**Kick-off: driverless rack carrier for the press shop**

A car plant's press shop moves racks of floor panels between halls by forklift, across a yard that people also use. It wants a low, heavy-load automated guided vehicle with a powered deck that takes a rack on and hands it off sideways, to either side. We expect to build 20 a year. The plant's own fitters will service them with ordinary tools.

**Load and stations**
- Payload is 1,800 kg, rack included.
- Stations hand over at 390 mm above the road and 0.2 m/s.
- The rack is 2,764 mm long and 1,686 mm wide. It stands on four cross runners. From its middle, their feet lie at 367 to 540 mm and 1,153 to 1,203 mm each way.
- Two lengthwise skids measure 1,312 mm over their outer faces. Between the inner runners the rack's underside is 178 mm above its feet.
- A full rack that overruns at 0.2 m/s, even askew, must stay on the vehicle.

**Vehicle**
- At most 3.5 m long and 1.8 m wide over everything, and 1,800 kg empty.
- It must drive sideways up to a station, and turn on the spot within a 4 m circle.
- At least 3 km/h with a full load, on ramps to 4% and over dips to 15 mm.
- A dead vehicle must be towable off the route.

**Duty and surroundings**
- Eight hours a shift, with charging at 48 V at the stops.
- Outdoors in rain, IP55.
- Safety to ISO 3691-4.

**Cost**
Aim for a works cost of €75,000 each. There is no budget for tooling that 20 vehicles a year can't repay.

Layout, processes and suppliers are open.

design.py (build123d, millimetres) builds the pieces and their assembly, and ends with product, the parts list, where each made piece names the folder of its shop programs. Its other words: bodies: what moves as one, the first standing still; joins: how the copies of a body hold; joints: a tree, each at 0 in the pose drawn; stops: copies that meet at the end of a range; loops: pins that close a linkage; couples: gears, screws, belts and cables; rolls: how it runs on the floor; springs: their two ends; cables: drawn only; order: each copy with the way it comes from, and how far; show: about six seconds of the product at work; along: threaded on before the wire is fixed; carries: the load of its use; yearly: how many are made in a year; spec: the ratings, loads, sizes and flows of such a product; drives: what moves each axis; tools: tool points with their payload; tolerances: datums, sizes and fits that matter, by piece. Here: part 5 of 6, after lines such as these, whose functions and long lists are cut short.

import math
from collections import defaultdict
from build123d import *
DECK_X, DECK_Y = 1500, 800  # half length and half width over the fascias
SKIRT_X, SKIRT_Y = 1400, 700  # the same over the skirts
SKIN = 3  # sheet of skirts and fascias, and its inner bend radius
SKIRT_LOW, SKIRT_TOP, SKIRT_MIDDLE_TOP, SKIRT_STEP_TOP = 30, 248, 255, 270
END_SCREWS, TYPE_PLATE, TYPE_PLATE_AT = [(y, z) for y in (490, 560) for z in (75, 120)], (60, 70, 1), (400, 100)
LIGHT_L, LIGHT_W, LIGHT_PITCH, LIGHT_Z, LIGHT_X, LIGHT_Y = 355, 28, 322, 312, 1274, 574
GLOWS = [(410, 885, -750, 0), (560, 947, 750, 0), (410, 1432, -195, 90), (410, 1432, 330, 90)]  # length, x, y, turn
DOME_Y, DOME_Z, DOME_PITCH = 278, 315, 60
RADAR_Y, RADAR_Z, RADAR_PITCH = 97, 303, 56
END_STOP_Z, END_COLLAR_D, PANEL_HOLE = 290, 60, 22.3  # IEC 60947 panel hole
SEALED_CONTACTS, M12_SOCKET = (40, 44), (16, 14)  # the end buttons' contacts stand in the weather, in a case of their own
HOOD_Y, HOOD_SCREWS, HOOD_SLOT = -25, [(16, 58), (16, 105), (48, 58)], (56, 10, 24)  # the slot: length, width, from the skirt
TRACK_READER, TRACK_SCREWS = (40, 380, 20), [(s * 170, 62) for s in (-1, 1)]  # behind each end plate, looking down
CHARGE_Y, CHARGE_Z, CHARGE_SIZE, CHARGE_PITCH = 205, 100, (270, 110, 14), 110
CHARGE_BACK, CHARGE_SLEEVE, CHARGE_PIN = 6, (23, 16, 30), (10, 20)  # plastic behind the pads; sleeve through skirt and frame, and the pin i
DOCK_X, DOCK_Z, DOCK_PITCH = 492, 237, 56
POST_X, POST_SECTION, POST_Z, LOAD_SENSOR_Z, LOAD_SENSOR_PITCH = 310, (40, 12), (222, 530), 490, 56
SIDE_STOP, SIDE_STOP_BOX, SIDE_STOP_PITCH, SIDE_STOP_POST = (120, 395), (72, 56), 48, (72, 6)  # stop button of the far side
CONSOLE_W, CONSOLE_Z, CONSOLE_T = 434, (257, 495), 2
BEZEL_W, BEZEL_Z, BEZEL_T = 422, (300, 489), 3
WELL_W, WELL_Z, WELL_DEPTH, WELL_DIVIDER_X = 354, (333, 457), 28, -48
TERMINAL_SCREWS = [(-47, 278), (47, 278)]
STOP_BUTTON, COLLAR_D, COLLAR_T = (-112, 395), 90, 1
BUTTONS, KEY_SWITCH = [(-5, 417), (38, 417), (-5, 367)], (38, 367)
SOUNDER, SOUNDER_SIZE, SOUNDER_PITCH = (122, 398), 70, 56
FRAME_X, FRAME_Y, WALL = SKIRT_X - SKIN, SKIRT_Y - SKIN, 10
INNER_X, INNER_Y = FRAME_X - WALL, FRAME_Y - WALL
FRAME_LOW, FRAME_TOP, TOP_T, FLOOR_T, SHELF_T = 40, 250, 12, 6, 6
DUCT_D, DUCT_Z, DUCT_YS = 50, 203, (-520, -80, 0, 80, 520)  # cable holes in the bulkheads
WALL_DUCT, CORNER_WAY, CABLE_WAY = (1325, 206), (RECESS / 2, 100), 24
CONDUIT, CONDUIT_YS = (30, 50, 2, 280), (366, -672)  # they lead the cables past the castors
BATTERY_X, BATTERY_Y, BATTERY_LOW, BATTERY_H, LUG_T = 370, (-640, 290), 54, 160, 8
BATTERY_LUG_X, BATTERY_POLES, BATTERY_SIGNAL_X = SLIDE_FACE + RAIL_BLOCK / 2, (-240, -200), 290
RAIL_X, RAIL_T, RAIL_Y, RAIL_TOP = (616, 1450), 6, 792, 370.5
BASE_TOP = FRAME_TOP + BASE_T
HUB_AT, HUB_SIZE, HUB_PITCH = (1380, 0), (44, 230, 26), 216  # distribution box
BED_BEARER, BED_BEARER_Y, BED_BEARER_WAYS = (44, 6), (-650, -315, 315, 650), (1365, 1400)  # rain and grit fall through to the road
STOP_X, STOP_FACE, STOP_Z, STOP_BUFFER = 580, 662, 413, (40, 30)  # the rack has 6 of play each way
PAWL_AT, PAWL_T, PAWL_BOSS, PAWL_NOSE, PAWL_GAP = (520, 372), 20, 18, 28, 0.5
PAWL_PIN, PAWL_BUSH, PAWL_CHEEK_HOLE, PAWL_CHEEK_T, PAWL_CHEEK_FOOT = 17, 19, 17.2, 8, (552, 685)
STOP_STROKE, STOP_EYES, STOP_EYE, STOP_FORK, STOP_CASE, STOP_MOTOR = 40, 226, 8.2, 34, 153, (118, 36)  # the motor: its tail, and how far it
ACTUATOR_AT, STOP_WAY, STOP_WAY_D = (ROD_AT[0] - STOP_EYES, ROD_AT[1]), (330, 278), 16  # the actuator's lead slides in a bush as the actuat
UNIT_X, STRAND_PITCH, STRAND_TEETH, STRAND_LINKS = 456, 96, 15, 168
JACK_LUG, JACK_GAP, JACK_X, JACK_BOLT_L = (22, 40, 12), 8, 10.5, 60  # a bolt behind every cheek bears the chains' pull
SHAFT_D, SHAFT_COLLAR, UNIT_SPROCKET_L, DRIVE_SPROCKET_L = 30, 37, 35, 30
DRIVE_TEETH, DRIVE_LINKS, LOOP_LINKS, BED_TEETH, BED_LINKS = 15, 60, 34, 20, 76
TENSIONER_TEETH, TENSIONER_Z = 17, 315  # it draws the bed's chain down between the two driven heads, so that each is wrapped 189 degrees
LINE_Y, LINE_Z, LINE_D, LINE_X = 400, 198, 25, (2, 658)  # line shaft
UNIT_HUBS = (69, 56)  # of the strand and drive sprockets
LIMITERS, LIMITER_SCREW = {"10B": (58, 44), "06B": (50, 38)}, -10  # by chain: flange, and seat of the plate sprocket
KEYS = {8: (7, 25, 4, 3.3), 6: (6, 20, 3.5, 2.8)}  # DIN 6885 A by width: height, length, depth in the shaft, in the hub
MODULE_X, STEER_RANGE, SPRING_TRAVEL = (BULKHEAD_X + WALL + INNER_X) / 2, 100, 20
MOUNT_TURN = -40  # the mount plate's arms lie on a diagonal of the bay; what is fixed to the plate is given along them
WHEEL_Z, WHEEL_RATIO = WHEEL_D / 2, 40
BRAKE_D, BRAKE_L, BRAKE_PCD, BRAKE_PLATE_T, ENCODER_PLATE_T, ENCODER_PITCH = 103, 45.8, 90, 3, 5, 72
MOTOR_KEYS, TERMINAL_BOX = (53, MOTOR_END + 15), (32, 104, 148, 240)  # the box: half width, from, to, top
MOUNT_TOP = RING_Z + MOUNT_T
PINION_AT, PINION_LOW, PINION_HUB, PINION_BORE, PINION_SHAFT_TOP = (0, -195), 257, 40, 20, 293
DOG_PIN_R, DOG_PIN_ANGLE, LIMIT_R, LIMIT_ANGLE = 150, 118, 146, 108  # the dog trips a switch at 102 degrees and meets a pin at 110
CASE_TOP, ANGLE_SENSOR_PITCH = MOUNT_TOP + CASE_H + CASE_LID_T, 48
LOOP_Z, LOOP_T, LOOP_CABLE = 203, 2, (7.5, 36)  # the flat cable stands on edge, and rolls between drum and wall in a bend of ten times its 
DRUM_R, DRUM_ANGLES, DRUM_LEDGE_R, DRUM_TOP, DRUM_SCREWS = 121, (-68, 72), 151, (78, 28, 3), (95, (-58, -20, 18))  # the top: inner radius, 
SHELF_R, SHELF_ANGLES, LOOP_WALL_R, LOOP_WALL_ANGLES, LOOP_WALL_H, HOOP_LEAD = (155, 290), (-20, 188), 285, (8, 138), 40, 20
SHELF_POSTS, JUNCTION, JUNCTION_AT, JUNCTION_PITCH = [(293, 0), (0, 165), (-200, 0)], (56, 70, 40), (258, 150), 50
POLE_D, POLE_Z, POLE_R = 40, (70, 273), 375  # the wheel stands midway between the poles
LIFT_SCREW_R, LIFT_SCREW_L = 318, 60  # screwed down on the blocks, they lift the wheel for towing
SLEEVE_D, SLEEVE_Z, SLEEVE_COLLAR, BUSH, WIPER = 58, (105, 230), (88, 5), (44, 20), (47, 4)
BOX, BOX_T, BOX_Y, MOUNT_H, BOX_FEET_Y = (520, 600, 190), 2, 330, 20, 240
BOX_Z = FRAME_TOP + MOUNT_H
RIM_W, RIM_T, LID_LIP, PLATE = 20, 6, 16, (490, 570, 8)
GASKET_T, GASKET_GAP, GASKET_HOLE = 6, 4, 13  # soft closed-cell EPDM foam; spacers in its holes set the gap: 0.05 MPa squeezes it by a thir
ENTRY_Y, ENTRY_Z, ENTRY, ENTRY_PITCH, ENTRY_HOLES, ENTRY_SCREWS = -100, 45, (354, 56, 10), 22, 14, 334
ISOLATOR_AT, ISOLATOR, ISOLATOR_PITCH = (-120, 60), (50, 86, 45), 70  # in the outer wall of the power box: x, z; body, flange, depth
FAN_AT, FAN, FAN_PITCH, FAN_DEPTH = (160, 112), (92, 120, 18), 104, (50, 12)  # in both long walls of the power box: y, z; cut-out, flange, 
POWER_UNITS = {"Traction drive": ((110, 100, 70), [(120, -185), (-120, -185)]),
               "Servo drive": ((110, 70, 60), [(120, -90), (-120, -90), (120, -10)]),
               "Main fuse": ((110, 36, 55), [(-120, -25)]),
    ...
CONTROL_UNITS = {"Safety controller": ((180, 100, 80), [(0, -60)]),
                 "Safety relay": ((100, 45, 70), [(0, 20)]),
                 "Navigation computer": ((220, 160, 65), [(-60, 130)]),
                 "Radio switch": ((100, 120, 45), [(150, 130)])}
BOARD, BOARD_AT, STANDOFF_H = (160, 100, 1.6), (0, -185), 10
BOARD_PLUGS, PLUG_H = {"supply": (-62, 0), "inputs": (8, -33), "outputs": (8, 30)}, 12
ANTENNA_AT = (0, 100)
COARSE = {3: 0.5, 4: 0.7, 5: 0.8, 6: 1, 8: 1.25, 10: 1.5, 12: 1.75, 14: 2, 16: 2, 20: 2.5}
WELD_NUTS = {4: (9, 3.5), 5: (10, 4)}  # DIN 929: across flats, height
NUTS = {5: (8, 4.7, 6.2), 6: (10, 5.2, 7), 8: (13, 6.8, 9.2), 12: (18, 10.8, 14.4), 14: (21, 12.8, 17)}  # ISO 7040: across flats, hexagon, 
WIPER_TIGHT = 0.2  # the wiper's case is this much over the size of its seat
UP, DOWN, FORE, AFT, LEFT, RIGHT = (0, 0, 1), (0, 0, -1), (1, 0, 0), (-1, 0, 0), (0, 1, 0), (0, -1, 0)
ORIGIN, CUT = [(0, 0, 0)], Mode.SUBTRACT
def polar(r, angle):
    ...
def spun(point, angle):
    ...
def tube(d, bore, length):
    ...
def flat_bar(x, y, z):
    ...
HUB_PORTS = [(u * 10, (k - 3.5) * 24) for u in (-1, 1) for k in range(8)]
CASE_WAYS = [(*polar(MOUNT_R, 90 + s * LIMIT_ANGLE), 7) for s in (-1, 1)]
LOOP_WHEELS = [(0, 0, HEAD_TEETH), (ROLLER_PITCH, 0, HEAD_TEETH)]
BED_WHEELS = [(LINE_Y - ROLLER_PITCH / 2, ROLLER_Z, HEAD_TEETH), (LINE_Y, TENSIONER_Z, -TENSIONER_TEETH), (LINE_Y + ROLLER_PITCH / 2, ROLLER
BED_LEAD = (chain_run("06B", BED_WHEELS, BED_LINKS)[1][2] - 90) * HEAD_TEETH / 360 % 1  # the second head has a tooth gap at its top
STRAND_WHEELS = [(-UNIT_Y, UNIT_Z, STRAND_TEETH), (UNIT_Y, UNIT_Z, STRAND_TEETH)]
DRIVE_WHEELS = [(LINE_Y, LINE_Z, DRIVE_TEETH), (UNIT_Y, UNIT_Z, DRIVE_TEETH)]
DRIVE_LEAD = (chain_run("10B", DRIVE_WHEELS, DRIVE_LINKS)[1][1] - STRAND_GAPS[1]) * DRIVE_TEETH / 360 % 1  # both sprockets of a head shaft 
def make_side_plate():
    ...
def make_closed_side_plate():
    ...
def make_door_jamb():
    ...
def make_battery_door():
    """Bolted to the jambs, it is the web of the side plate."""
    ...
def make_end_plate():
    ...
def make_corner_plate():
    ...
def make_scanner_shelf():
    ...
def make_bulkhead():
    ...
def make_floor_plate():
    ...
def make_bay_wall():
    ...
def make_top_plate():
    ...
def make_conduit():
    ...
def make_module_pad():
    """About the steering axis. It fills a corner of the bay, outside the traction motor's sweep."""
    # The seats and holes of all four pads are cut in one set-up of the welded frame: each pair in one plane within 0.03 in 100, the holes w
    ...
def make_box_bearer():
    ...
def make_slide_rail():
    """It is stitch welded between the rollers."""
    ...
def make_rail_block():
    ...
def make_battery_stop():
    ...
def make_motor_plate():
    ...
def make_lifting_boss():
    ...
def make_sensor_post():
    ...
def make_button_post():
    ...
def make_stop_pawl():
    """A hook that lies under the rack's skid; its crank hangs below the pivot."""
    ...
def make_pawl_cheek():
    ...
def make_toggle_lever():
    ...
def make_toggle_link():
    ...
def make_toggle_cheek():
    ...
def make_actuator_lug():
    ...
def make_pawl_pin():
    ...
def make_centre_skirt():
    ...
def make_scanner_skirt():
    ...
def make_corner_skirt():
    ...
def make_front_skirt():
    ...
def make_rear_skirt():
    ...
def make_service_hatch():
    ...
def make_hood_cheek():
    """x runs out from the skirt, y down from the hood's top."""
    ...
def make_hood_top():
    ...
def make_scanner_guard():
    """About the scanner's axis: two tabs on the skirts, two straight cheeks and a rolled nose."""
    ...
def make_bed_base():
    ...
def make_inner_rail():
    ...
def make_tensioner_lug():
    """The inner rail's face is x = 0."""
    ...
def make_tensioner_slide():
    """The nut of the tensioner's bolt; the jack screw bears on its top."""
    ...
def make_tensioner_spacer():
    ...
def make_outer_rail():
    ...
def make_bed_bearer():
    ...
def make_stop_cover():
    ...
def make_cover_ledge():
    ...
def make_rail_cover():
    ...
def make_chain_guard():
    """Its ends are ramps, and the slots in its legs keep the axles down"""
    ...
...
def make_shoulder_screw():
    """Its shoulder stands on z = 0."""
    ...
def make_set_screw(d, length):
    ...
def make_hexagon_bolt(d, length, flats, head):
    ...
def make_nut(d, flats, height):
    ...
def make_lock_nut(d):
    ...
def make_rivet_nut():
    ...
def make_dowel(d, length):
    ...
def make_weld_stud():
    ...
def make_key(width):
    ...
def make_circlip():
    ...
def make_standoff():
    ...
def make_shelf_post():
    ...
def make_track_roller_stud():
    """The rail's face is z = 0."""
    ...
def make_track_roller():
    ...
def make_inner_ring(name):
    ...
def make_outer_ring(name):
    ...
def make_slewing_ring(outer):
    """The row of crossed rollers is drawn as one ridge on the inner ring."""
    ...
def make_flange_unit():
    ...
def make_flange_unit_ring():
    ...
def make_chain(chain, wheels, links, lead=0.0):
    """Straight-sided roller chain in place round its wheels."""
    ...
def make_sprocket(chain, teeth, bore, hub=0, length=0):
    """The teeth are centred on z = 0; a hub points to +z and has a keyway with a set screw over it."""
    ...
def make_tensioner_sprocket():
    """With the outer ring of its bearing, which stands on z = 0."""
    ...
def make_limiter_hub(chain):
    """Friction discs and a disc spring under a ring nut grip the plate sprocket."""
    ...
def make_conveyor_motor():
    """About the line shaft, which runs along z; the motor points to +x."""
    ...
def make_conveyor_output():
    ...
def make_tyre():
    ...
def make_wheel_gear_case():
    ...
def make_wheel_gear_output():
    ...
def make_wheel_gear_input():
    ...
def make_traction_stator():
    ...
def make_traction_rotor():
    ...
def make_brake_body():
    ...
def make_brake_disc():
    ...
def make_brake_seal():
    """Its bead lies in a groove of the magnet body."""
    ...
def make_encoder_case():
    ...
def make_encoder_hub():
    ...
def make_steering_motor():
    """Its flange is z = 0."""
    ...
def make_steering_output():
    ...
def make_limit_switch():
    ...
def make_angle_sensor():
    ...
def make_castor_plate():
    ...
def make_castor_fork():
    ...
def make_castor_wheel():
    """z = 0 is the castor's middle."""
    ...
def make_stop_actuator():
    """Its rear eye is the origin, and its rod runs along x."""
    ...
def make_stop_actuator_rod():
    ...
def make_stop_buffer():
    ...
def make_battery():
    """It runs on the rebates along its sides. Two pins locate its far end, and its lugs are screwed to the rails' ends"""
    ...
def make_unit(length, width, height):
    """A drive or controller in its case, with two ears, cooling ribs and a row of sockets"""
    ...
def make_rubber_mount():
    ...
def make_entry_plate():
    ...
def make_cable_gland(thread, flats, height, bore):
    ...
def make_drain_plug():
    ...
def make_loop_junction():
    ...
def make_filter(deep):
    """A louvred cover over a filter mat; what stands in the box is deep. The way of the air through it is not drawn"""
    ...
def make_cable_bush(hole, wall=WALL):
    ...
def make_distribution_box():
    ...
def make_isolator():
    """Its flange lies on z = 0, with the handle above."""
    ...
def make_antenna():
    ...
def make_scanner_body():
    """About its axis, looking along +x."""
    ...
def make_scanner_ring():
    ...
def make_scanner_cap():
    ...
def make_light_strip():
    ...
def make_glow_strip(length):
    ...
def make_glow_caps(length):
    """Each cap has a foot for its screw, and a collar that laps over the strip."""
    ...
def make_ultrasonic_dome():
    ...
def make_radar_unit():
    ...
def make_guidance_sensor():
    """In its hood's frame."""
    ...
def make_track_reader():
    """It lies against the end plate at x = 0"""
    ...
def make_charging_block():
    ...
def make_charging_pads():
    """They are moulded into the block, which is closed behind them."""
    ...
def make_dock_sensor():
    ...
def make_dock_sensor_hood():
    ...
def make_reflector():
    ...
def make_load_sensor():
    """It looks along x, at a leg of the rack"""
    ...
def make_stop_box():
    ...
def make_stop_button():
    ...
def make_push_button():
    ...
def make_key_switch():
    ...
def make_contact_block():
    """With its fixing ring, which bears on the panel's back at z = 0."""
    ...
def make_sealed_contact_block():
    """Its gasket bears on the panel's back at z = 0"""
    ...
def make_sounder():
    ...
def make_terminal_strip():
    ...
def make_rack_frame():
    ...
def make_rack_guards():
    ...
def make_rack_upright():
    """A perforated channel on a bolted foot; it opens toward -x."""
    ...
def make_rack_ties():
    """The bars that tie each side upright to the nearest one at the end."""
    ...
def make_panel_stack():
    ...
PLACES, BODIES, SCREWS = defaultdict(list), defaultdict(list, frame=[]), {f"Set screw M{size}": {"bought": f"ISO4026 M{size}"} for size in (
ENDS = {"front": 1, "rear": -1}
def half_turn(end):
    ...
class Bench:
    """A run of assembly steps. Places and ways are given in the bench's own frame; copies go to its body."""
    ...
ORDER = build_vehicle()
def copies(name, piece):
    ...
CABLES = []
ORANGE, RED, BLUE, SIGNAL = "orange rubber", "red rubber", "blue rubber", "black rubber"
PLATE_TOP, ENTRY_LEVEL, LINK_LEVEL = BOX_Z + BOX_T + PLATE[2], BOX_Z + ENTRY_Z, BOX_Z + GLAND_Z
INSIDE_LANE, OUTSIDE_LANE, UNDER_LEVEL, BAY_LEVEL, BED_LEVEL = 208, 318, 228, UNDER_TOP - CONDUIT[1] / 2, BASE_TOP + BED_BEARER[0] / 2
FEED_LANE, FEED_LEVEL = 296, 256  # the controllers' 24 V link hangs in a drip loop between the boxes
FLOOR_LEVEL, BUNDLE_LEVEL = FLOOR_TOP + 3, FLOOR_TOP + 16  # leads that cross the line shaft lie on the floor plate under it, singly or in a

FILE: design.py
def cable(d, finish, *points, bend=None):
    """Straight runs between the points, with bends of a little over three diameters. A point is on the frame, or names its body last."""
    spots, bodies = [Vector(p[:3]) for p in points], [p[3] if len(p) > 3 else "frame" for p in points]
    ways = [(b - a).normalized() for a, b in zip(spots, spots[1:])]
    leads = [0, *((bend or 3.2 * d) * math.tan(math.radians(a.get_angle(b)) / 2) for a, b in zip(ways, ways[1:])), 0]
    through = []
    for k, way in enumerate(ways):
        length = (spots[k + 1] - spots[k]).length
        share = min(1, length / (leads[k] + leads[k + 1] + 1e-9))
        for body, spot in ((bodies[k], spots[k] + way * leads[k] * share), (bodies[k + 1], spots[k + 1] - way * leads[k + 1] * share)):
            if not through or (spot - Vector(through[-1][1])).length > 1:
                through.append([body, [round(v, 1) for v in spot], [round(v, 3) for v in way]])
    CABLES.append({"d": d, "finish": finish, "through": through})


def socket(name, copy=0, along=0):
    """A place in the row of sockets of a drive or controller."""
    side = 1 if name in POWER_UNITS else -1
    (_, width, height), places = {**POWER_UNITS, **CONTROL_UNITS}[name]
    x, y = places[copy]
    return side * x + along, side * (BOX_Y + y + 3 * width / 8 - 1.5), PLATE_TOP + height - 8


def board_plug(name, along=0):
    x, y = BOARD_PLUGS[name]
    return along - BOARD_AT[0] - x, -BOX_Y - BOARD_AT[1] - y, PLATE_TOP + STANDOFF_H + BOARD[2] + PLUG_H


def isolator_stud(side):
    return ISOLATOR_AT[0] + 14 * side, BOX_Y + BOX[1] / 2 - 32, BOX_Z + ISOLATOR_AT[1] + ISOLATOR[0] / 2


def arch(a, b, level):
    return [a, (*a[:2], level), (*b[:2], level), b]


def leave_box(start, s, hole, level):
    """From a socket over the units, down the wall at s * x and out through the entry plate."""
    y = math.copysign(BOX_Y + ENTRY_Y + (hole - (ENTRY_HOLES - 1) / 2) * ENTRY_PITCH, start[1])
    return [*arch(start, (s * INSIDE_LANE, y, ENTRY_LEVEL), level), (s * OUTSIDE_LANE, y, ENTRY_LEVEL)]


def loop_cable(end):
    """From the junction along the wall, back round the drum, to the motor's terminal box."""
    bay, (t, wide), sprung = Bench(half_turn(end) * Pos(MODULE_X, 0, 0)), LOOP_CABLE, f"{end} suspension"
    inner, outer = DRUM_R + LOOP_T + t / 2, LOOP_WALL_R - t / 2
    on = lambda body, x, r, angle, sense: [body, bay.point(Vector(x, 0, LOOP_Z + wide / 2) + Vector(*polar(r, angle))), bay.way((*polar(1, angle + 90 * sense), 0))]
    through = [on(sprung, 0, outer, angle, -1) for angle in (103, 75, 50, 25, 0)] + [on(sprung, (outer + inner) / 2, (outer - inner) / 2, angle, -1) for angle in (-60, -120, -180)]
    CABLES.append({"d": t, "finish": ORANGE, "through": through + [on(f"{end} steering", 0, inner, angle, 1) for angle in (25, 50, 75)]})


def wire_end(end):
    """Points are given for the front end, and turned for the rear."""
    s, k = ENDS[end], list(ENDS).index(end)
    turn = lambda *points: [(s * p[0], s * p[1], *p[2:]) for p in points]
    module = lambda *points: turn(*[(MODULE_X + p[0], *p[1:]) for p in points])
    sprung, steered = f"{end} suspension", f"{end} steering"
    mount = lambda *points: module(*[(*spun(p[:2], MOUNT_TURN), p[2], sprung) for p in points])

    def to_bay(start, hole, level, y, z=DUCT_Z):
        run = leave_box(start, s, hole, level)
        beside, up = (420, s * run[-1][1], UNDER_LEVEL), z - DUCT_Z
        if s * y > LINE_Y:
            way = arch(beside, (500 - up, y, z), BUNDLE_LEVEL + up)
        elif abs(y) > LINE_Y:
            way = [beside, (470, y, UNDER_LEVEL), (535, y, z)]
        else:
            way = [beside, (500, y, z)]
        return [*run, (*run[-1][:2], UNDER_LEVEL), *turn(*way, (615, y, z))]

    def past_castor(start, hole, level, across, up):
        """Through the conduit and the bay wall to the end plate."""
        x, z, y = WALL_DUCT[0] + across, WALL_DUCT[1] + up, CONDUIT_YS[0] + across
        return [*to_bay(start, hole, level, DUCT_YS[4] + across, DUCT_Z + up), *turn((830, y, BAY_LEVEL + up), (1200, y, BAY_LEVEL + up), (1265, y + 50, z), (x, y + 50, z))]

    loop_cable(end)
    feeds = ((14, ORANGE, socket("Traction drive", k, -s * 25), 4, 425, 0, 0), (6, "green rubber", socket("Traction drive", k, s * 10), 3, 400, 12, 0),
             (6, "green rubber", socket("Safety controller", 0, s * 64), 8, 400, -12, 0), (5, "yellow rubber", socket("Safety controller", 0, s * 40), 0, 380, 0, 12))
    for d, finish, start, hole, level, across, up in feeds:  # motor, both outputs of the encoder, and brake: they plug into the junction
        outlet = [(*spun((JUNCTION_AT[0] + across, v), JUNCTION_AT[1]), LOOP_Z + 14 + up) for v in (115, JUNCTION[1] / 2)]
        cable(d, finish, *to_bay(start, hole, level, DUCT_YS[3] + across, DUCT_Z + up), *module((-275, 90 + across, 222 + up)), *mount(*outlet))
    for u, d, finish, x, y in ((1, 6, "green rubber", 29, 310), (-1, 4, SIGNAL, BRAKE_D / 2, 280)):  # encoder and brake to the motor's terminal box
        cable(d, finish, *module(*[(u * a, b, z, steered) for a, b, z in ((x, y, WHEEL_Z), (66, y, WHEEL_Z), (62, 255, 170), (20, 215, 188), (20, TERMINAL_BOX[2], 188))]))
    cable(10, ORANGE, *to_bay(socket("Servo drive", k, -s * 20), 2, 410, DUCT_YS[1]), *module((-345, -200, 150)), *mount((0, -340, 100), (0, PINION_AT[1] - 42, 100)))
    for u, (*_, z), duct in zip((-1, 1), CASE_WAYS, (DUCT_YS[1] + 12, DUCT_YS[2] + 10)):
        z += MOUNT_TOP
        way = [*module((-320, duct, 225)), *(mount((-60, -280, z), (125, -240, z), (235, -120, z)) if u < 0 else [])]
        cable(4, SIGNAL, *to_bay(socket("Servo drive", k, s * 20 + 6 * u), (u + 1) // 2, 385, duct), *way, *mount(*[(*polar(LIMIT_R + r, 90 + u * LIMIT_ANGLE), z) for r in (80, 9)]))
    cable(5, "yellow rubber", *to_bay(socket("Safety controller", 0, s * 76), 9, 390, DUCT_YS[2]), *module((-320, 0, 225), (-230, 0, CASE_TOP + 10, sprung), (-17, 0, CASE_TOP + 10, sprung)))
    y = CONDUIT_YS[1]
    cable(7, "yellow rubber", *to_bay(socket("Safety controller", 0, s * 70), 7, 410, DUCT_YS[0] - 8), *turn((780, y, BAY_LEVEL + 12), (1216, y, BAY_LEVEL + 12), (1216, -612, 100), (1312, -612, 100), (1333, -633, 100)))
    x, z = WALL_DUCT
    cable(5, "violet rubber", *past_castor(socket("Navigation computer", 0, s * 90), 10, 425, 8, -8), *turn((x + 8, 100, z - 8), (INNER_X - 20, 100, 120), (INNER_X - 20, 100, SKIRT_LOW + 2 + TRACK_READER[2])))
    for u in (-1, 1):  # docking and load sensors on this end's half of both sides
        run = leave_box(socket("Safety controller", 0, s * (40 + 8 * u)), s, 4 + u, 395)
        near, far, sensor = ((s * DOCK_X, y, DOCK_Z - 7) for y in (run[-1][1], INNER_Y - 20, u * FRAME_Y))
        cable(5, SIGNAL, *run, (*run[-1][:2], UNDER_LEVEL), *(arch(near, far, FLOOR_LEVEL) if u > 0 else [near]), sensor)
        run = leave_box(socket("Safety controller", 0, s * (16 + 5 * u)), s, 4 + 2 * u, 385)
        y = u * (INNER_Y - POST_SECTION[1] - 14)
        cable(4, SIGNAL, *run, (*run[-1][:2], 350), (s * POST_X, y, 350), (s * POST_X, y, LOAD_SENSOR_Z - 22))
    ports = [(HUB_AT[0] + x, y, BASE_TOP + HUB_SIZE[2]) for x, y in HUB_PORTS]
    trunks = ((10, SIGNAL, socket("Safety controller", 0, s * 58), 1, 415, -3, -10), (6, RED, socket("Safety relay", 0, s * 36), 12, 400, 6, 4))
    for d, finish, start, hole, level, up, across in trunks:  # the distribution box's trunk, and the supply of its two load stops
        x, z, inlet = BED_BEARER_WAYS[0], BED_LEVEL + up, HUB_AT[0] + across
        cable(d, finish, *to_bay(start, hole, level, DUCT_YS[0] + 8, DUCT_Z + up),
              *turn((830 - up, -470, 210 + up), (830 - up, -470, z), (x, -470, z), (x, -270, z), (inlet, -150, 268), (inlet, 14 - HUB_SIZE[1] / 2, 268)))
    plug, way = DECK_X - SKIN - SEALED_CONTACTS[1] - M12_SOCKET[1], BED_BEARER_WAYS[1]
    drip = [(1416, -100, 304), (1416, -100, 266), (1416, -50, 266)]  # the lead rises to its plug
    cable(5, "yellow rubber", *turn(ports[3], (*ports[3][:2], 304), *drip, (1416, 0, END_STOP_Z), (plug, 0, END_STOP_Z)))
    for v in (-1, 1):
        through = lambda dx, dz, far: [(way + dx, v * 270, BED_LEVEL + dz), (way + dx, v * far, BED_LEVEL + dz)]
        glow, nose = GLOWS[v > 0][1:3], GLOWS[2 + (v > 0)][1:3]
        tail, motor, actuator = ACTUATOR_AT[0] + STOP_MOTOR[0], ACTUATOR_AT[1] - STOP_MOTOR[1], f"stop actuator {2 * k + 1 + (v > 0)}"
        branches = [[(1430, v * RADAR_Y, RADAR_Z), (DECK_X, v * RADAR_Y, RADAR_Z)],
                    [(1425, v * DOME_Y, DOME_Z - 10), (DECK_X, v * DOME_Y, DOME_Z - 10)],
                    [*through(6, 0, 420), (1425, v * (LIGHT_Y - 100), LIGHT_Z - 7), (1474, v * (LIGHT_Y - 100), LIGHT_Z - 7), (1478, v * LIGHT_Y, LIGHT_Z), (DECK_X, v * LIGHT_Y, LIGHT_Z)],
                    [*through(0, 6, 690), (LIGHT_X, v * 735, 297), (LIGHT_X, v * 772, 299), (LIGHT_X, v * 786, LIGHT_Z), (LIGHT_X, v * DECK_Y, LIGHT_Z)],
                    [*through(0, -6, 690), (*glow, 280), (*glow, FRAME_TOP)],
                    [*through(-6, 0, 345), (1300, v * STOP_WAY[0], 294), (700, v * STOP_WAY[0], STOP_WAY[1]), (604, v * STOP_WAY[0], STOP_WAY[1]), (604, v * (tail + 30), 268),
                     (STOP_X, v * (tail + 30), motor, actuator), (STOP_X, v * tail, motor, actuator)],
                    [*(through(0, 0, nose[1]) if v > 0 else []), (*nose, BED_LEVEL), (*nose, FRAME_TOP)]]
        free = [p for p in ports[::-1] if v * p[1] > 0 and p not in (ports[3], ports[4])]
        for port, branch in zip(free, branches):
            cable(4, SIGNAL, *turn(port, (*port[:2], 304), *branch))
    if end == "front":
        x, z = WALL_DUCT
        for u, finish, start in ((-1, RED, socket("Contactor", 2, 15)), (1, BLUE, socket("Contactor", 3, 15))):
            y = CHARGE_Y + u * CHARGE_PITCH / 2
            cable(15, finish, *past_castor(start, 6 + (u > 0), 440, -4, -8 * u), (x - 4, y, z - 8 * u), (x - 4, y, CHARGE_Z), (SKIRT_X - CHARGE_PIN[1], y, CHARGE_Z))
        cable(6, SIGNAL, *past_castor(socket("Navigation computer", 0, 60), 4, 420, 8, 8), (x + 8, HOOD_Y, z + 8), (x + 8, HOOD_Y, CHARGE_Z), (SKIRT_X + 6, HOOD_Y, CHARGE_Z))
        run, (x, z) = leave_box(socket("Safety controller", 0, 16), 1, 11, 405), SIDE_STOP
        cable(5, "yellow rubber", *run, (*run[-1][:2], UNDER_LEVEL), (390, run[-1][1], UNDER_LEVEL), (390, run[-1][1], FLOOR_LEVEL), (390, 655, FLOOR_LEVEL),
              (x, 655, FLOOR_LEVEL), (x, 655, z), (x, INNER_Y, z))


def wire_boxes():
    plug_y, plug_z = BATTERY_Y[1] + 16, BATTERY_LOW + 85
    for finish, start, hole, x, y in ((RED, isolator_stud(-1), 7, BATTERY_POLES[0], 470), (BLUE, socket("Negative bar", 0, -20), 6, BATTERY_POLES[1], 520)):
        run = leave_box(start, -1, hole, 435)
        cable(15, finish, *run, (-OUTSIDE_LANE, y, ENTRY_LEVEL), (-OUTSIDE_LANE, y, plug_z), (x, y - 90, plug_z), (x, plug_y, plug_z))
    for s, finish, start in ((1, "violet rubber", socket("Navigation computer", 0, 30)), (-1, "yellow rubber", socket("Safety controller", 0, -52))):  # the battery's CAN, and its permit contacts
        run, x = leave_box(start, s, 13, 430), s * BATTERY_SIGNAL_X
        cable(5, finish, *run, (*run[-1][:2], UNDER_LEVEL), (x, run[-1][1] + 20, UNDER_LEVEL), (x, plug_y + 40, UNDER_LEVEL), (x, plug_y + 40, plug_z), (x, plug_y, plug_z))
    bus = [(isolator_stud(1), socket("Main fuse", 0, -35)), (socket("Main fuse", 0, 20), socket("Contactor", 1, 15)), (socket("Main fuse", 0, 40), socket("Charge fuse", 0, 35)),
           (socket("Charge fuse", 0, -35), socket("Contactor", 2, -15)), (socket("Contactor", 1, -15), socket("Contactor", 0, -15)), (socket("Contactor", 0, 15), socket("Branch fuses", 0, -21))]
    for a, b in bus:  # insulated flexible busbar, drawn by its thickness
        cable(8, RED, *arch(a, b, 405))
    cable(8, BLUE, *arch(socket("Negative bar", 0, 20), socket("Contactor", 3, -15), 415))
    cable(4, SIGNAL, *arch(socket("Converter", 0, 55), (190, BOX_Y + FAN_AT[0], BOX_Z + FAN_AT[1]), 400), (BOX[0] / 2 - FAN_DEPTH[0], BOX_Y + FAN_AT[0], BOX_Z + FAN_AT[1]))
    drives = [("Traction drive", 0, 8), ("Traction drive", 1, 8), ("Servo drive", 1, 5), ("Servo drive", 0, 5), ("Servo drive", 2, 5)]
    for k, (name, copy, d) in enumerate(drives):
        cable(d, RED, *arch(socket("Branch fuses", 0, 6 * k - 11), socket(name, copy, 42), 378))
        cable(d, BLUE, *arch(socket("Negative bar", 0, 5 * k - 10), socket(name, copy, -42), 390))
    for a, b in zip(drives, drives[1:]):  # CAN and torque-off, from drive to drive
        cable(5, "violet rubber", *arch(socket(*a[:2], -2), socket(*b[:2], 3), 372))
    for finish, a, b in ((RED, socket("Main fuse"), socket("Branch fuses", 0, 19)), (RED, socket("Branch fuses", 0, 24), socket("Converter", 0, -10)),
                         (BLUE, socket("Negative bar", 0, 14), socket("Converter", 0, -30))):
        cable(5, finish, *arch(a, b, 372))
    for b in (socket("Contactor", 1, 5), socket("Contactor", 2), socket("Contactor", 3), socket("Traction drive", 0, 28), socket("Precharge unit", 0, 7)):  # coils and torque-off
        cable(3, "yellow rubber", *arch(socket("Contactor", 0, 5), b, 368))
    for copy, along in ((1, -15), (0, 15)):
        cable(3, RED, *arch(socket("Precharge unit", 0, along), socket("Contactor", copy), 366))
    outer, inner = BOX_Y + BOX[1] / 2, BOX_Y - BOX[1] / 2
    start = socket("Servo drive", 2)
    cable(10, ORANGE, *arch(start, (0, outer - 70, LINK_LEVEL), LINK_LEVEL)[:2], (0, outer - 70, LINK_LEVEL), (0, outer + 38, LINK_LEVEL), (0, outer + 38, 252), (0, LINE_Y + 170, 252))
    links = ((7, RED, socket("Converter", 0, 30), board_plug("supply")), (6, "yellow rubber", socket("Contactor", 0, 0), socket("Safety controller", 0, -2)),
             (5, "violet rubber", socket("Traction drive", 0, -8), socket("Navigation computer", 0, -30)), (4, "yellow rubber", socket("Servo drive", 2, 20), socket("Safety controller", 0, -16)))
    for k, (d, finish, a, b) in enumerate(links):  # 24 V, stop circuit, CAN and the conveyor's brake pass from box to box
        x, z = polar(5, 45 + 90 * k)
        cable(d, finish, a, (*a[:2], LINK_LEVEL + z), (x, inner + 60, LINK_LEVEL + z), (x, -inner - 60, LINK_LEVEL + z), (*b[:2], LINK_LEVEL + z), b)
    fed = (socket("Safety controller", 0, -80), socket("Navigation computer", 0, -80), socket("Radio switch", 0, 35))  # their 24 V loops on by twin ferrules
    out, back = (leave_box(start, -1, hole, 420)[:-1] for start, hole in ((socket("Converter", 0, 10), 5), (fed[0], 4)))
    cable(7, RED, *out, *arch((-FEED_LANE, *out[-1][1:]), (-FEED_LANE, *back[-1][1:]), FEED_LEVEL), *back[::-1])
    for a, b in (*zip(fed, fed[1:]), (board_plug("inputs"), socket("Safety controller", 0, 80)), (board_plug("outputs", 12), socket("Safety controller", 0, 28)),
                 (socket("Navigation computer", 0, -55), socket("Radio switch", 0, 20)), (socket("Safety controller", 0, -28), socket("Radio switch", 0, -20))):
        cable(5, SIGNAL, *arch(a, b, 376))
    cable(6, RED, *arch(board_plug("outputs", -15), socket("Safety relay", 0, -12), 382))  # the load stops' supply
    cable(5, "yellow rubber", *arch(socket("Safety controller", 0, 10), socket("Safety relay", 0, 12), 376))  # both coils, and the read-back
    stud, b = BOX_Z + BOX[2] + RIM_T + GASKET_GAP + BOX_T - 14, socket("Radio switch", 0, -35)
    cable(3, SIGNAL, *arch((0, -BOX_Y - ANTENNA_AT[1], stud), socket("Radio switch"), 420))
    cable(3, SIGNAL, (0, BOX_Y + ANTENNA_AT[1], stud), (0, BOX_Y + ANTENNA_AT[1], LINK_LEVEL), (0, -inner - 60, LINK_LEVEL), (*b[:2], LINK_LEVEL), b)
    start, strip = socket("Safety controller", 0, 4), (BEZEL_T + GASKET_GAP + CONSOLE_T + 28 - DECK_Y, TERMINAL_SCREWS[0][1])
    cable(9, "yellow rubber", start, (*start[:2], LINK_LEVEL), (0, 70 - outer, LINK_LEVEL), (0, -719, LINK_LEVEL), (0, -719, strip[1]), (0, *strip))
    for (x, z), deep, terminal in zip((STOP_BUTTON, *BUTTONS, KEY_SWITCH, SOUNDER), (44, 44, 44, 44, 44, 28), (-50, -35, 20, -20, 35, 50)):
        cable(4, SIGNAL, (terminal, *strip), (terminal, -702, strip[1]), (x, -702, z), (x, BEZEL_T + WELL_DEPTH + deep - DECK_Y, z))


for side in ENDS:
    wire_end(side)
wire_boxes()


if __name__ == "__main__":
    assembly = Compound(children=[
        *copies("Floor plate", make_floor_plate()),  # Floor plate
        *copies("Slide rail", make_slide_rail()),  # Slide rail
        *copies("Rail block", make_rail_block()),  # Rail block
        *copies("Battery stop", make_battery_stop()),  # Battery stop
        *copies("Motor plate", make_motor_plate()),  # Motor plate
        *copies("Bulkhead", make_bulkhead()),  # Bulkhead
        *copies("Side plate", make_side_plate()),  # Side plate
        *copies("Closed side plate", make_closed_side_plate()),  # Closed side plate
        *copies("Door jamb", make_door_jamb()),  # Door jamb
        *copies("Button post", make_button_post()),  # Button post
        *copies("Bay wall", make_bay_wall()),  # Bay wall
        *copies("Module pad", make_module_pad()),  # Module pad
        *copies("Corner plate", make_corner_plate()),  # Corner plate
        *copies("End plate", make_end_plate()),  # End plate
        *copies("Scanner shelf", make_scanner_shelf()),  # Scanner shelf
        *copies("Top plate", make_top_plate()),  # Top plate
        *copies("Conduit", make_conduit()),  # Conduit
        *copies("Pawl cheek", make_pawl_cheek()),  # Pawl cheek
        *copies("Toggle cheek", make_toggle_cheek()),  # Toggle cheek
        *copies("Actuator lug", make_actuator_lug()),  # Actuator lug
        *copies("Lifting boss", make_lifting_boss()),  # Lifting boss
        *copies("Sensor post", make_sensor_post()),  # Sensor post
        *copies("Box bearer", make_box_bearer()),  # Box bearer
        *copies("Rivet nut", make_rivet_nut()),  # Rivet nut
        *copies("Duct bush", make_cable_bush(DUCT_D)),  # Duct bush
        *copies("Cable bush", make_cable_bush(CABLE_WAY)),  # Cable bush
        *copies("Rail bush", make_cable_bush(STOP_WAY_D, RAIL_T)),  # Rail bush
        *copies("Conveyor motor", make_conveyor_motor()),  # Conveyor motor
        *copies("Conveyor motor output", make_conveyor_output()),  # Conveyor motor output
        *copies("Torque limiter", make_limiter_hub("10B")),  # Torque limiter

        *copies("Limiter sprocket", make_sprocket("10B", DRIVE_TEETH, LIMITERS["10B"][1])),  # Limiter sprocket
        *copies("Line shaft", make_line_shaft()),  # Line shaft
        *copies("Key 8", make_key(8)),  # Key 8
        *copies("Flange bearing", make_flange_unit()),  # Flange bearing
        *copies("Flange bearing ring", make_flange_unit_ring()),  # Flange bearing ring
        *copies("Nut M14", make_lock_nut(14)),  # Nut M14
        *copies("Bed limiter", make_limiter_hub("06B")),  # Bed limiter
        *copies("Bed sprocket", make_sprocket("06B", BED_TEETH, LIMITERS["06B"][1])),  # Bed sprocket
        *copies("Castor wheel", make_castor_wheel()),  # Castor wheel
        *copies("Castor plate", make_castor_plate()),  # Castor plate
        *copies("Castor fork", make_castor_fork()),  # Castor fork
        *copies("Mount plate", make_mount_plate()),  # Mount plate
        *copies("Idler pin", make_idler_pin()),  # Idler pin
        *copies("Dowel 12x40", make_dowel(12, 40)),  # Dowel 12x40
        *copies("Slewing ring outer", make_slewing_ring(True)),  # Slewing ring outer
        *copies("Slewing ring inner", make_slewing_ring(False)),  # Slewing ring inner
        *copies("Bearing retainer", make_bearing_retainer()),  # Bearing retainer
        *copies("Steering motor", make_steering_motor()),  # Steering motor
        *copies("Steering motor output", make_steering_output()),  # Steering motor output
        *copies("Key 6", make_key(6)),  # Key 6
        *copies("Steering pinion", make_steering_pinion()),  # Steering pinion
        *copies("Large washer M8", tube(24, 8.4, 2)),  # Large washer M8
        *copies("Hanger", make_hanger()),  # Hanger
        *copies("Wheel gear", make_wheel_gear_case()),  # Wheel gear
        *copies("Wheel gear output", make_wheel_gear_output()),  # Wheel gear output
        *copies("Wheel gear input", make_wheel_gear_input()),  # Wheel gear input
        *copies("Traction motor", make_traction_stator()),  # Traction motor
        *copies("Traction rotor", make_traction_rotor()),  # Traction rotor
        *copies("Brake", make_brake_body()),  # Brake
        *copies("Brake seal", make_brake_seal()),  # Brake seal
        *copies("Brake disc", make_brake_disc()),  # Brake disc
        *copies("Encoder plate", make_encoder_plate()),  # Encoder plate
        *copies("Encoder hub", make_encoder_hub()),  # Encoder hub
        *copies("Encoder", make_encoder_case()),  # Encoder
        *copies("Wheel hub", make_wheel_hub()),  # Wheel hub
        *copies("Tyre", make_tyre()),  # Tyre
        *copies("Tyre ring", make_tyre_ring()),  # Tyre ring
        *copies("Dowel 8x24", make_dowel(8, 24)),  # Dowel 8x24
        *copies("Swivel hub", make_swivel_hub()),  # Swivel hub
        *copies("Drum top", make_drum_top()),  # Drum top
        *copies("Drum wall", make_drum_wall()),  # Drum wall
        *copies("Drum ledge", make_drum_ledge()),  # Drum ledge
        *copies("Steering gear", make_steering_gear()),  # Steering gear
        *copies("Steering dog", make_steering_dog()),  # Steering dog
        *copies("Idler gear", make_idler_gear()),  # Idler gear
        *copies("Bearing 6203 outer", make_outer_ring("6203")),  # Bearing 6203 outer
        *copies("Bearing 6203 inner", make_inner_ring("6203")),  # Bearing 6203 inner
        *copies("Circlip", make_circlip()),  # Circlip
        *copies("Limit switch", make_limit_switch()),  # Limit switch
        *copies("Gear case", make_gear_case()),  # Gear case
        *copies("Gear case lid", make_gear_case_lid()),  # Gear case lid
        *copies("Angle sensor", make_angle_sensor()),  # Angle sensor
        *copies("Angle magnet", make_hexagon_bolt(8, 12, 13, 4)),  # Angle magnet
        *copies("Nut M4", make_nut(4, 7, 3.2)),  # Nut M4
        *copies("Thin nut M12", make_nut(12, 18, 6)),  # Thin nut M12
        *copies("Guide pole", make_guide_pole()),  # Guide pole
        *copies("Chassis block", make_chassis_block()),  # Chassis block
        *copies("Guide sleeve", make_guide_sleeve()),  # Guide sleeve
        *copies("Bush", tube(BUSH[0], POLE_D + 0.04, BUSH[1])),  # Bush
        *copies("Wiper", tube(WIPER[0] + WIPER_TIGHT, POLE_D, WIPER[1])),  # Wiper
        *copies("Buffer ring", make_buffer_ring()),  # Buffer ring
        *copies("Suspension spring", make_suspension_spring()),  # Suspension spring
        *copies("Spring seat", make_spring_seat()),  # Spring seat
        *copies("Loop shelf", make_loop_shelf()),  # Loop shelf
        *copies("Loop wall", make_loop_wall()),  # Loop wall
        *copies("Loop junction", make_loop_junction()),  # Loop junction
        *copies("Shelf post", make_shelf_post()),  # Shelf post
        *copies("Battery", make_battery()),  # Battery
        *copies("Battery door", make_battery_door()),  # Battery door
        *copies("Track roller stud", make_track_roller_stud()),  # Track roller stud
        *copies("Track roller", make_track_roller()),  # Track roller
        *copies("Plain nut M8", make_nut(8, *NUTS[8][:2])),  # Plain nut M8
        *copies("Stop box", make_stop_box()),  # Stop box
        *copies("Console shell", make_console_shell()),  # Console shell
        *copies("Weld nut M5", make_nut(5, *WELD_NUTS[5])),  # Weld nut M5
        *copies("Console back", make_console_back()),  # Console back
        *copies("Terminal strip", make_terminal_strip()),  # Terminal strip
        *copies("Cable gland", make_cable_gland(20, 24, 24, 12)),  # Cable gland
        *copies("Drain plug", make_drain_plug()),  # Drain plug
        *copies("Bezel gasket", make_bezel_gasket()),  # Bezel gasket
        *copies("Gasket spacer", tube(12, 6.4, GASKET_GAP)),  # Gasket spacer
        *copies("Console bezel", make_console_bezel()),  # Console bezel
        *copies("Console well", make_console_well()),  # Console well
        *copies("Console divider", make_console_divider()),  # Console divider
        *copies("Weld nut M4", make_nut(4, *WELD_NUTS[4])),  # Weld nut M4
        *copies("Stop collar", tube(COLLAR_D, PANEL_HOLE, COLLAR_T)),  # Stop collar
        *copies("End collar", tube(END_COLLAR_D, PANEL_HOLE, COLLAR_T)),  # End collar
        *copies("Stop button", make_stop_button()),  # Stop button
        *copies("Contact block", make_contact_block()),  # Contact block
        *copies("Sealed contact block", make_sealed_contact_block()),  # Sealed contact block
        *copies("Key switch", make_key_switch()),  # Key switch
        *copies("Push button", make_push_button()),  # Push button
        *copies("Sounder", make_sounder()),  # Sounder
        *copies("Rubber mount", make_rubber_mount()),  # Rubber mount
        *copies("Power box", make_power_box()),  # Power box
        *copies("Box rim", make_box_rim()),  # Box rim
        *copies("Cable entry plate", make_entry_plate()),  # Cable entry plate
        *copies("Power plate", make_power_plate()),  # Power plate
        *copies("Traction drive", make_unit(*POWER_UNITS["Traction drive"][0])),  # Traction drive
        *copies("Servo drive", make_unit(*POWER_UNITS["Servo drive"][0])),  # Servo drive
        *copies("Main fuse", make_unit(*POWER_UNITS["Main fuse"][0])),  # Main fuse
        *copies("Charge fuse", make_unit(*POWER_UNITS["Charge fuse"][0])),  # Charge fuse
        *copies("Contactor", make_unit(*POWER_UNITS["Contactor"][0])),  # Contactor
        *copies("Branch fuses", make_unit(*POWER_UNITS["Branch fuses"][0])),  # Branch fuses
        *copies("Negative bar", make_unit(*POWER_UNITS["Negative bar"][0])),  # Negative bar
        *copies("Converter", make_unit(*POWER_UNITS["Converter"][0])),  # Converter
        *copies("Precharge unit", make_unit(*POWER_UNITS["Precharge unit"][0])),  # Precharge unit
        *copies("Nut M8", make_lock_nut(8)),  # Nut M8
        *copies("Box gland", make_cable_gland(25, 30, 30, 17)),  # Box gland
        *copies("Gland nut", make_nut(25, 32, 6)),  # Gland nut
        *copies("Isolator", make_isolator()),  # Isolator
        *copies("Filter fan", make_filter(FAN_DEPTH[0])),  # Filter fan
        *copies("Outlet filter", make_filter(FAN_DEPTH[1])),  # Outlet filter
        *copies("Nut M5", make_lock_nut(5)),  # Nut M5
        *copies("Lid gasket", make_lid_gasket()),  # Lid gasket
        *copies("Box lid", make_box_lid()),  # Box lid
        *copies("Antenna", make_antenna()),  # Antenna
        *copies("Antenna nut", make_nut(16, 19, 2.8)),  # Antenna nut
        *copies("Controller box", make_controller_box()),  # Controller box
        *copies("Control plate", make_control_plate()),  # Control plate
        *copies("Safety controller", make_unit(*CONTROL_UNITS["Safety controller"][0])),  # Safety controller
        *copies("Safety relay", make_unit(*CONTROL_UNITS["Safety relay"][0])),  # Safety relay
        *copies("Navigation computer", make_unit(*CONTROL_UNITS["Navigation computer"][0])),  # Navigation computer
        *copies("Radio switch", make_unit(*CONTROL_UNITS["Radio switch"][0])),  # Radio switch
        *copies("Standoff", make_standoff()),  # Standoff
        *copies("Output board", make_output_board()),  # Output board
        *copies("Scanner skirt", make_scanner_skirt()),  # Scanner skirt
        *copies("Weld stud", make_weld_stud()),  # Weld stud
        *copies("Nut M6", make_lock_nut(6)),  # Nut M6
        *copies("Corner skirt", make_corner_skirt()),  # Corner skirt
        *copies("Front skirt", make_front_skirt()),  # Front skirt
        *copies("Hood cheek", make_hood_cheek()),  # Hood cheek
        *copies("Hood top", make_hood_top()),  # Hood top
        *copies("Centre skirt", make_centre_skirt()),  # Centre skirt
        *copies("Door washer", tube(24, 8.4, 2)),  # Door washer
        *copies("Docking sensor", make_dock_sensor()),  # Docking sensor
        *copies("Docking sensor hood", make_dock_sensor_hood()),  # Docking sensor hood
        *copies("Load sensor", make_load_sensor()),  # Load sensor
        *copies("Reflector", make_reflector()),  # Reflector
        *copies("Track reader", make_track_reader()),  # Track reader
        *copies("Type plate", flat_bar(*TYPE_PLATE)),  # Type plate
        *copies("Scanner", make_scanner_body()),  # Scanner
        *copies("Scanner ring", make_scanner_ring()),  # Scanner ring
        *copies("Scanner cap", make_scanner_cap()),  # Scanner cap
        *copies("Scanner guard", make_scanner_guard()),  # Scanner guard
        *copies("Service hatch", make_service_hatch()),  # Service hatch
        *copies("Guidance sensor", make_guidance_sensor()),  # Guidance sensor
        *copies("Charging block", make_charging_block()),  # Charging block
        *copies("Charging pads", make_charging_pads()),  # Charging pads
        *copies("Rear skirt", make_rear_skirt()),  # Rear skirt
        *copies("Bed base", make_bed_base()),  # Bed base
        *copies("Inner rail", make_inner_rail()),  # Inner rail
        *copies("Outer rail", make_outer_rail()),  # Outer rail
        *copies("Bed bearer", make_bed_bearer()),  # Bed bearer
        *copies("Stop cover", make_stop_cover()),  # Stop cover
        *copies("Cover ledge", make_cover_ledge()),  # Cover ledge
        *copies("Long fascia", make_long_fascia()),  # Long fascia
        *copies("Light strip", make_light_strip()),  # Light strip
        *copies("Ultrasonic sensor", make_ultrasonic_dome()),  # Ultrasonic sensor
        *copies("Radar sensor", make_radar_unit()),  # Radar sensor
        *copies("Short fascia", make_short_fascia()),  # Short fascia
        *copies("Glow strip 410", make_glow_strip(410)),  # Glow strip 410
        *copies("Glow caps 410", make_glow_caps(410)),  # Glow caps 410
        *copies("Glow strip 560", make_glow_strip(560)),  # Glow strip 560
        *copies("Glow caps 560", make_glow_caps(560)),  # Glow caps 560
        *copies("Distribution box", make_distribution_box()),  # Distribution box
        *copies("Stop actuator", make_stop_actuator()),  # Stop actuator
        *copies("Stop actuator rod", make_stop_actuator_rod()),  # Stop actuator rod
        *copies("Stop pawl", make_stop_pawl()),  # Stop pawl
        *copies("Toggle lever", make_toggle_lever()),  # Toggle lever
        *copies("Toggle link", make_toggle_link()),  # Toggle link
        *copies("Stop buffer", make_stop_buffer()),  # Stop buffer
        *copies("Pawl pin", make_pawl_pin()),  # Pawl pin
        *copies("Pawl bush", tube(PAWL_BUSH, PAWL_PIN, PAWL_T)),  # Pawl bush
        *copies("Roller tube", make_roller_tube()),  # Roller tube
        *copies("Roller hub", make_roller_hub()),  # Roller hub
        *copies("Bearing 6204 outer", make_outer_ring("6204")),  # Bearing 6204 outer
        *copies("Bearing 6204 inner", make_inner_ring("6204")),  # Bearing 6204 inner
        *copies("Sprocket head", make_sprocket_head()),  # Sprocket head
        *copies("Roller axle", make_roller_axle()),  # Roller axle
        *copies("Drive axle", make_drive_axle()),  # Drive axle
        *copies("Long spacer", make_long_spacer()),  # Long spacer
        *copies("Short spacer", make_short_spacer()),  # Short spacer
        *copies("Tensioner lug", make_tensioner_lug()),  # Tensioner lug
        *copies("Tensioner slide", make_tensioner_slide()),  # Tensioner slide
        *copies("Tensioner spacer", make_tensioner_spacer()),  # Tensioner spacer
        *copies("Tensioner sprocket", make_tensioner_sprocket()),  # Tensioner sprocket
        *copies("Tensioner ring", make_inner_ring("6300")),  # Tensioner ring
        *copies("Tensioner bolt", make_hexagon_bolt(10, 35, 16, 6.4)),  # Tensioner bolt
        *copies("Bed chain", make_chain("06B", BED_WHEELS, BED_LINKS, BED_LEAD)),  # Bed chain
        *copies("Roller chain", make_chain("06B", LOOP_WHEELS, LOOP_LINKS)),  # Roller chain
        *copies("Chain guard", make_chain_guard()),  # Chain guard
        *copies("Rail cover", make_rail_cover()),  # Rail cover
        *copies("Chain beam", make_chain_beam()),  # Chain beam
        *copies("Crush tube", make_crush_tube()),  # Crush tube
        *copies("Chain deck", make_chain_deck()),  # Chain deck
        *copies("Return rail", make_return_rail()),  # Return rail
        *copies("Cheek ledge", make_cheek_ledge()),  # Cheek ledge
        *copies("Chain foot", make_chain_foot()),  # Chain foot
        *copies("Foot shim", make_foot_shim()),  # Foot shim
        *copies("Jack lug", make_jack_lug()),  # Jack lug
        *copies("Guide bracket", make_guide_bracket()),  # Guide bracket
        *copies("Rack guide", make_rack_guide()),  # Rack guide
        *copies("Wear strip", make_wear_strip()),  # Wear strip
        *copies("Shoulder screw", make_shoulder_screw()),  # Shoulder screw
        *copies("Tail shaft", make_tail_shaft()),  # Tail shaft
        *copies("Bearing 6006 outer", make_outer_ring("6006")),  # Bearing 6006 outer
        *copies("Bearing 6006 inner", make_inner_ring("6006")),  # Bearing 6006 inner
        *copies("Bearing cheek", make_bearing_cheek()),  # Bearing cheek
        *copies("Strand sprocket", make_sprocket("12B", STRAND_TEETH, SHAFT_D, UNIT_HUBS[0], UNIT_SPROCKET_L)),  # Strand sprocket
        *copies("Washer M12", tube(24, 13, 2.5)),  # Washer M12
        *copies("Nut M12", make_lock_nut(12)),  # Nut M12
        *copies("Head shaft", make_head_shaft()),  # Head shaft
        *copies("Drive sprocket", make_sprocket("10B", DRIVE_TEETH, SHAFT_D, UNIT_HUBS[1], DRIVE_SPROCKET_L)),  # Drive sprocket
        *copies("Thin nut M8", make_nut(8, 13, 4)),  # Thin nut M8
        *copies("Jack bolt", make_hexagon_bolt(8, JACK_BOLT_L, 13, 5.3)),  # Jack bolt
        *copies("Strand chain", make_chain("12B", STRAND_WHEELS, STRAND_LINKS)),  # Strand chain
        *copies("Drive chain", make_chain("10B", DRIVE_WHEELS, DRIVE_LINKS, DRIVE_LEAD)),  # Drive chain
        *copies("Rack frame", make_rack_frame()),  # Rack frame
        *copies("Rack guards", make_rack_guards()),  # Rack guards
        *copies("Rack ties", make_rack_ties()),  # Rack ties
        *copies("Panel stack", make_panel_stack()),  # Panel stack
        *copies("Rack upright", make_rack_upright()),  # Rack upright
        *copies("Button screw M3x8", make_button_screw(3, 8)),  # Button screw M3x8
        *copies("Button screw M4x10", make_button_screw(4, 10)),  # Button screw M4x10
        *copies("Button screw M5x10", make_button_screw(5, 10)),  # Button screw M5x10
        *copies("Button screw M5x16", make_button_screw(5, 16)),  # Button screw M5x16
        *copies("Button screw M5x20", make_button_screw(5, 20)),  # Button screw M5x20
        *copies("Button screw M6x8", make_button_screw(6, 8)),  # Button screw M6x8
        *copies("Button screw M6x10", make_button_screw(6, 10)),  # Button screw M6x10
        *copies("Button screw M6x12", make_button_screw(6, 12)),  # Button screw M6x12
        *copies("Button screw M6x16", make_button_screw(6, 16)),  # Button screw M6x16
        *copies("Button screw M6x25", make_button_screw(6, 25)),  # Button screw M6x25
        *copies("Button screw M8x16", make_button_screw(8, 16)),  # Button screw M8x16
        *copies("Button screw M8x45", make_button_screw(8, 45)),  # Button screw M8x45
        *copies("Countersunk screw M4x30", make_countersunk_screw(4, 30)),  # Countersunk screw M4x30
        *copies("Countersunk screw M5x12", make_countersunk_screw(5, 12)),  # Countersunk screw M5x12
        *copies("Countersunk screw M6x16", make_countersunk_screw(6, 16)),  # Countersunk screw M6x16
        *copies("Countersunk screw M12x20", make_countersunk_screw(12, 20)),  # Countersunk screw M12x20
        *copies("Screw M3x6", make_cap_screw(3, 6)),  # Screw M3x6
        *copies("Screw M4x8", make_cap_screw(4, 8)),  # Screw M4x8
        *copies("Screw M4x10", make_cap_screw(4, 10)),  # Screw M4x10
        *copies("Screw M4x12", make_cap_screw(4, 12)),  # Screw M4x12
        *copies("Screw M5x10", make_cap_screw(5, 10)),  # Screw M5x10
        *copies("Screw M5x16", make_cap_screw(5, 16)),  # Screw M5x16
        *copies("Screw M5x60", make_cap_screw(5, 60)),  # Screw M5x60
        *copies("Screw M6x12", make_cap_screw(6, 12)),  # Screw M6x12
        *copies("Screw M6x16", make_cap_screw(6, 16)),  # Screw M6x16
        *copies("Screw M6x35", make_cap_screw(6, 35)),  # Screw M6x35
        *copies("Screw M8x12", make_cap_screw(8, 12)),  # Screw M8x12
        *copies("Screw M8x20", make_cap_screw(8, 20)),  # Screw M8x20
        *copies("Screw M8x25", make_cap_screw(8, 25)),  # Screw M8x25
        *copies("Screw M10x16", make_cap_screw(10, 16)),  # Screw M10x16
        *copies("Screw M10x20", make_cap_screw(10, 20)),  # Screw M10x20
        *copies("Screw M10x35", make_cap_screw(10, 35)),  # Screw M10x35
        *copies("Screw M10x40", make_cap_screw(10, 40)),  # Screw M10x40
        *copies("Screw M12x25", make_cap_screw(12, 25)),  # Screw M12x25
        *copies("Screw M12x35", make_cap_screw(12, 35)),  # Screw M12x35
        *copies("Screw M12x90", make_cap_screw(12, 90)),  # Screw M12x90
        *copies("Screw M14x45", make_cap_screw(14, 45)),  # Screw M14x45
        *copies("Screw M16x35", make_cap_screw(16, 35)),  # Screw M16x35
        *copies("Screw M16x45", make_cap_screw(16, 45)),  # Screw M16x45
        *copies("Set screw M6x6", make_set_screw(6, 6)),  # Set screw M6x6
        *copies("Set screw M10x10", make_set_screw(10, 10)),  # Set screw M10x10
        *copies("Set screw M12x60", make_set_screw(12, LIFT_SCREW_L)),  # Set screw M12x60
    ])


# ================================================================ the product
S235, S355, C45, SHEET, ALU = "mild steel S235", "structural steel S355", "steel C45", "steel DC01", "aluminium 5052-H32"
YELLOW, DARK, GREY, PALE, ZINC, BLACK = "#e9dc5a paint", "#1d1f22 paint", "#5d6266 paint", "#c9ced2 paint", "zinc steel", "blackened steel"


def made(material, finish, *names):
    return {name: {"folder": name.lower().replace(" ", "_"), "material": material, "finish": finish} for name in names}


def bought(name, material, finish, grams, threads=(), **more):
    return {"bought": name, "material": material, "finish": finish, "grams": grams, **({"threads": list(threads)} if threads else {}), **more}


def threads(d, depth, way, points, male=False, pitch=None):
    return [{"male": male, "d": d, "pitch": pitch or COARSE[d], "from": list(p), "to": [a + depth * v for a, v in zip(p, way)]} for p in points]


def set_screw_thread(shaft, hub, z):
    return threads(6, (hub - shaft) / 2 - KEYS[8][3], AFT, [(hub / 2, 0, z)])


BUSHING = threads(22, 16, DOWN, ORIGIN, True, 1.5)
CONVEYOR_MOTOR = "bevel gear motor 48 V 550 W, 70:1, hollow shaft 25, with 24 V brake and encoder"
STEERING_MOTOR = "servo motor 48 V 400 W with planetary gearbox 100:1 and absolute encoder"
TRACTION_MOTOR = "brushless servo motor 48 V 1.5 kW, 4.8 N m, 3200 rpm, flange 110, shaft 19"
WHEEL_GEAR = "planetary wheel gearbox 40:1, 350 N m, taper roller output bearings, lip seal, input with clamp ring"
BRAKE = "spring-applied brake 8 N m, set to 4.5 N m, 24 V, with friction plate, sealing ring and varistor, IP65, bore 19, 103 x 45.8"
ENCODER = "hollow-shaft safety encoder 58 mm with two outputs, bore 10 with clamp ring, 24 V, IP67"
SLEWING_RING = "sealed crossed roller bearing 200 x 260 x 25, split outer ring, 157 kN"
FLANGE_UNIT = "two-bolt flange unit with sealed insert ball bearing, bore 25, 130 x 68"
LIMITER = "friction torque limiter to 130 N m, set to 100, bore 25, spring clamp on a plate sprocket 10B-1, 15 teeth"
BED_LIMITER = "friction torque limiter to 60 N m, set to 45, bore 25, spring clamp on a plate sprocket 06B-1, 20 teeth"
TENSIONER = f"idler sprocket 06B-1, {TENSIONER_TEETH} teeth, on a sealed ball bearing 6300-2RS, bore 10"
CASTOR = "heavy twin-wheel swivel castor, two wheels 200 x 50, crowned polyurethane on cast iron, 1600 kg, plate 200 x 160"
CAM_FOLLOWER = "stud-type track roller KR 19, sealed needle bearing, 19 x 11, stud 8 x 20 with M8 on its last 10"
LOAD_STOP = "electric linear actuator 24 V 24 W, 1500 N, self-locking to 4500 N, stroke 40, with forks, adjustable end switches and their signals, IP66"
SCANNER = "outdoor safety laser scanner 275 degrees, 24 V 7 W"
DOCK_SENSOR = "optical docking sensor with sun hood, 24 V 2 W"
CHARGE = "charging contact plate, two poles, 60 V 150 A, insulated back, touch-proof sockets for 70 mm2"
RACK = "press-shop rack with floor panels"
UNIT_RATINGS = {"Traction drive": ("servo drive 48 V 80 A peak, safe torque off, CAN", 900), "Servo drive": ("servo drive 48 V 30 A peak, safe torque off, CAN", 450),
                "Main fuse": ("fuse 200 A 80 V in its holder", 250), "Charge fuse": ("fuse 200 A 80 V in its holder", 250),
                "Contactor": ("DC contactor 48 V 200 A, coil 24 V, mirror contact", 500),
                "Converter": ("DC converter 48 V to 24 V, 480 W, with fused outputs", 1300),
                "Branch fuses": ("fuse block 80 V: 2 x 80 A and 3 x 30 A on one feed, 15 A on its own", 400), "Negative bar": ("covered busbar 250 A, 8 ways", 300),
                "Precharge unit": ("precharge relay with resistor 22 ohm 50 W", 120), "Safety controller": ("safety controller with speed and angle monitor and monitored two-pole brake outputs, 24 V 12 W", 900),
                "Safety relay": ("safety relay 24 V, two channels, force-guided contacts in series for 6 A, with fuse and read-back contact", 250),
                "Navigation computer": ("fanless navigation computer 24 V 35 W with inertial sensor", 2200), "Radio switch": ("Ethernet switch with WLAN client, 24 V 8 W", 500)}

PIECES = {
    **made(S235, DARK, "Floor plate", "Slide rail", "Battery stop", "Motor plate", "Bulkhead", "Side plate", "Bay wall", "Conduit", "Module pad", "Corner plate", "End plate",
           "Scanner shelf", "Top plate", "Lifting boss", "Sensor post", "Box bearer", "Bed base", "Inner rail", "Outer rail", "Bed bearer", "Cover ledge", "Chain guard", "Rail cover",
           "Chain beam", "Chain deck", "Chain foot", "Jack lug", "Box rim", "Crush tube", "Guide bracket", "Rack guide", "Bearing cheek", "Closed side plate", "Door jamb", "Battery door",
           "Button post", "Pawl cheek", "Toggle cheek", "Actuator lug", "Stop cover", "Rail block", "Return rail", "Cheek ledge", "Tensioner lug"),
    **made(S235, YELLOW, "Scanner skirt", "Corner skirt", "Centre skirt", "Front skirt", "Rear skirt", "Hood cheek", "Hood top", "Scanner guard", "Long fascia", "Short fascia"),
    **made(SHEET, DARK, "Power box", "Controller box", "Service hatch"),
    **made(SHEET, PALE, "Box lid"),
    **made(SHEET, ZINC, "Loop shelf", "Loop wall", "Drum top", "Drum wall", "Drum ledge", "Foot shim"),
    **made(S235, GREY, "Console back"),
    **made(SHEET, GREY, "Console shell", "Console bezel", "Console well", "Console divider"),
    **made(S235, ZINC, "Roller tube", "Roller axle", "Long spacer", "Short spacer", "Bearing retainer", "Steering dog", "Encoder plate", "Spring seat", "Tyre ring", "Tensioner slide", "Tensioner spacer"),
    **made(S355, ZINC, "Mount plate", "Hanger", "Chassis block", "Roller hub", "Toggle lever", "Toggle link"),
    **made(S355, DARK, "Stop pawl"),
    **made(C45, ZINC, "Sprocket head", "Drive axle", "Swivel hub", "Wheel hub", "Guide sleeve", "Idler pin", "Pawl pin"),
    **made(C45, "nickel", "Head shaft", "Tail shaft", "Line shaft"),
    **made(C45, "chrome", "Guide pole"),
    **made("alloy steel 42CrMo4", BLACK, "Steering gear", "Idler gear", "Steering pinion"),
    **made("spring steel", "blue paint", "Suspension spring"),
    **made(ALU, "aluminium", "Power plate", "Control plate", "Gear case", "Gear case lid"),
    **made("acetal (POM)", "black plastic", "Wear strip"),
    **made("rubber EPDM", "black rubber", "Buffer ring"),
    **made("foam", "black rubber", "Lid gasket", "Bezel gasket"),
    **made("FR4", "green plastic", "Output board"),
    **SCREWS,
    **{f"Nut M{d}": {"bought": f"ISO7040 M{d}"} for d in NUTS}, "Thin nut M8": {"bought": "ISO4035 M8"}, "Washer M12": {"bought": "ISO7089 M12"},
    "Dowel 8x24": {"bought": "ISO2338 8x24"}, "Dowel 12x40": {"bought": "ISO2338 12x40"},
    "Nut M4": {"bought": "ISO4032 M4"}, "Plain nut M8": {"bought": "ISO4032 M8"}, "Thin nut M12": {"bought": "ISO4035 M12"},
    "Jack bolt": {"bought": f"ISO4017 M8x{JACK_BOLT_L}", "finish": ZINC}, "Tensioner bolt": {"bought": "ISO4017 M10x35", "finish": ZINC},
    **{f"Bearing 6203 {ring}": {"bought": "BEARING 6203"} for ring in ("inner", "outer")},
    "Bearing 6204 inner": bought("sealed ball bearing 6204-2RS, 20 x 47 x 14", "steel", "steel", 36),
    "Bearing 6204 outer": bought("sealed ball bearing 6204-2RS, 20 x 47 x 14", "steel", "steel", 72),
    "Bearing 6006 inner": bought("sealed ball bearing 6006-2RS, 30 x 55 x 13", "steel", "steel", 40),
    "Bearing 6006 outer": bought("sealed ball bearing 6006-2RS, 30 x 55 x 13", "steel", "steel", 80),
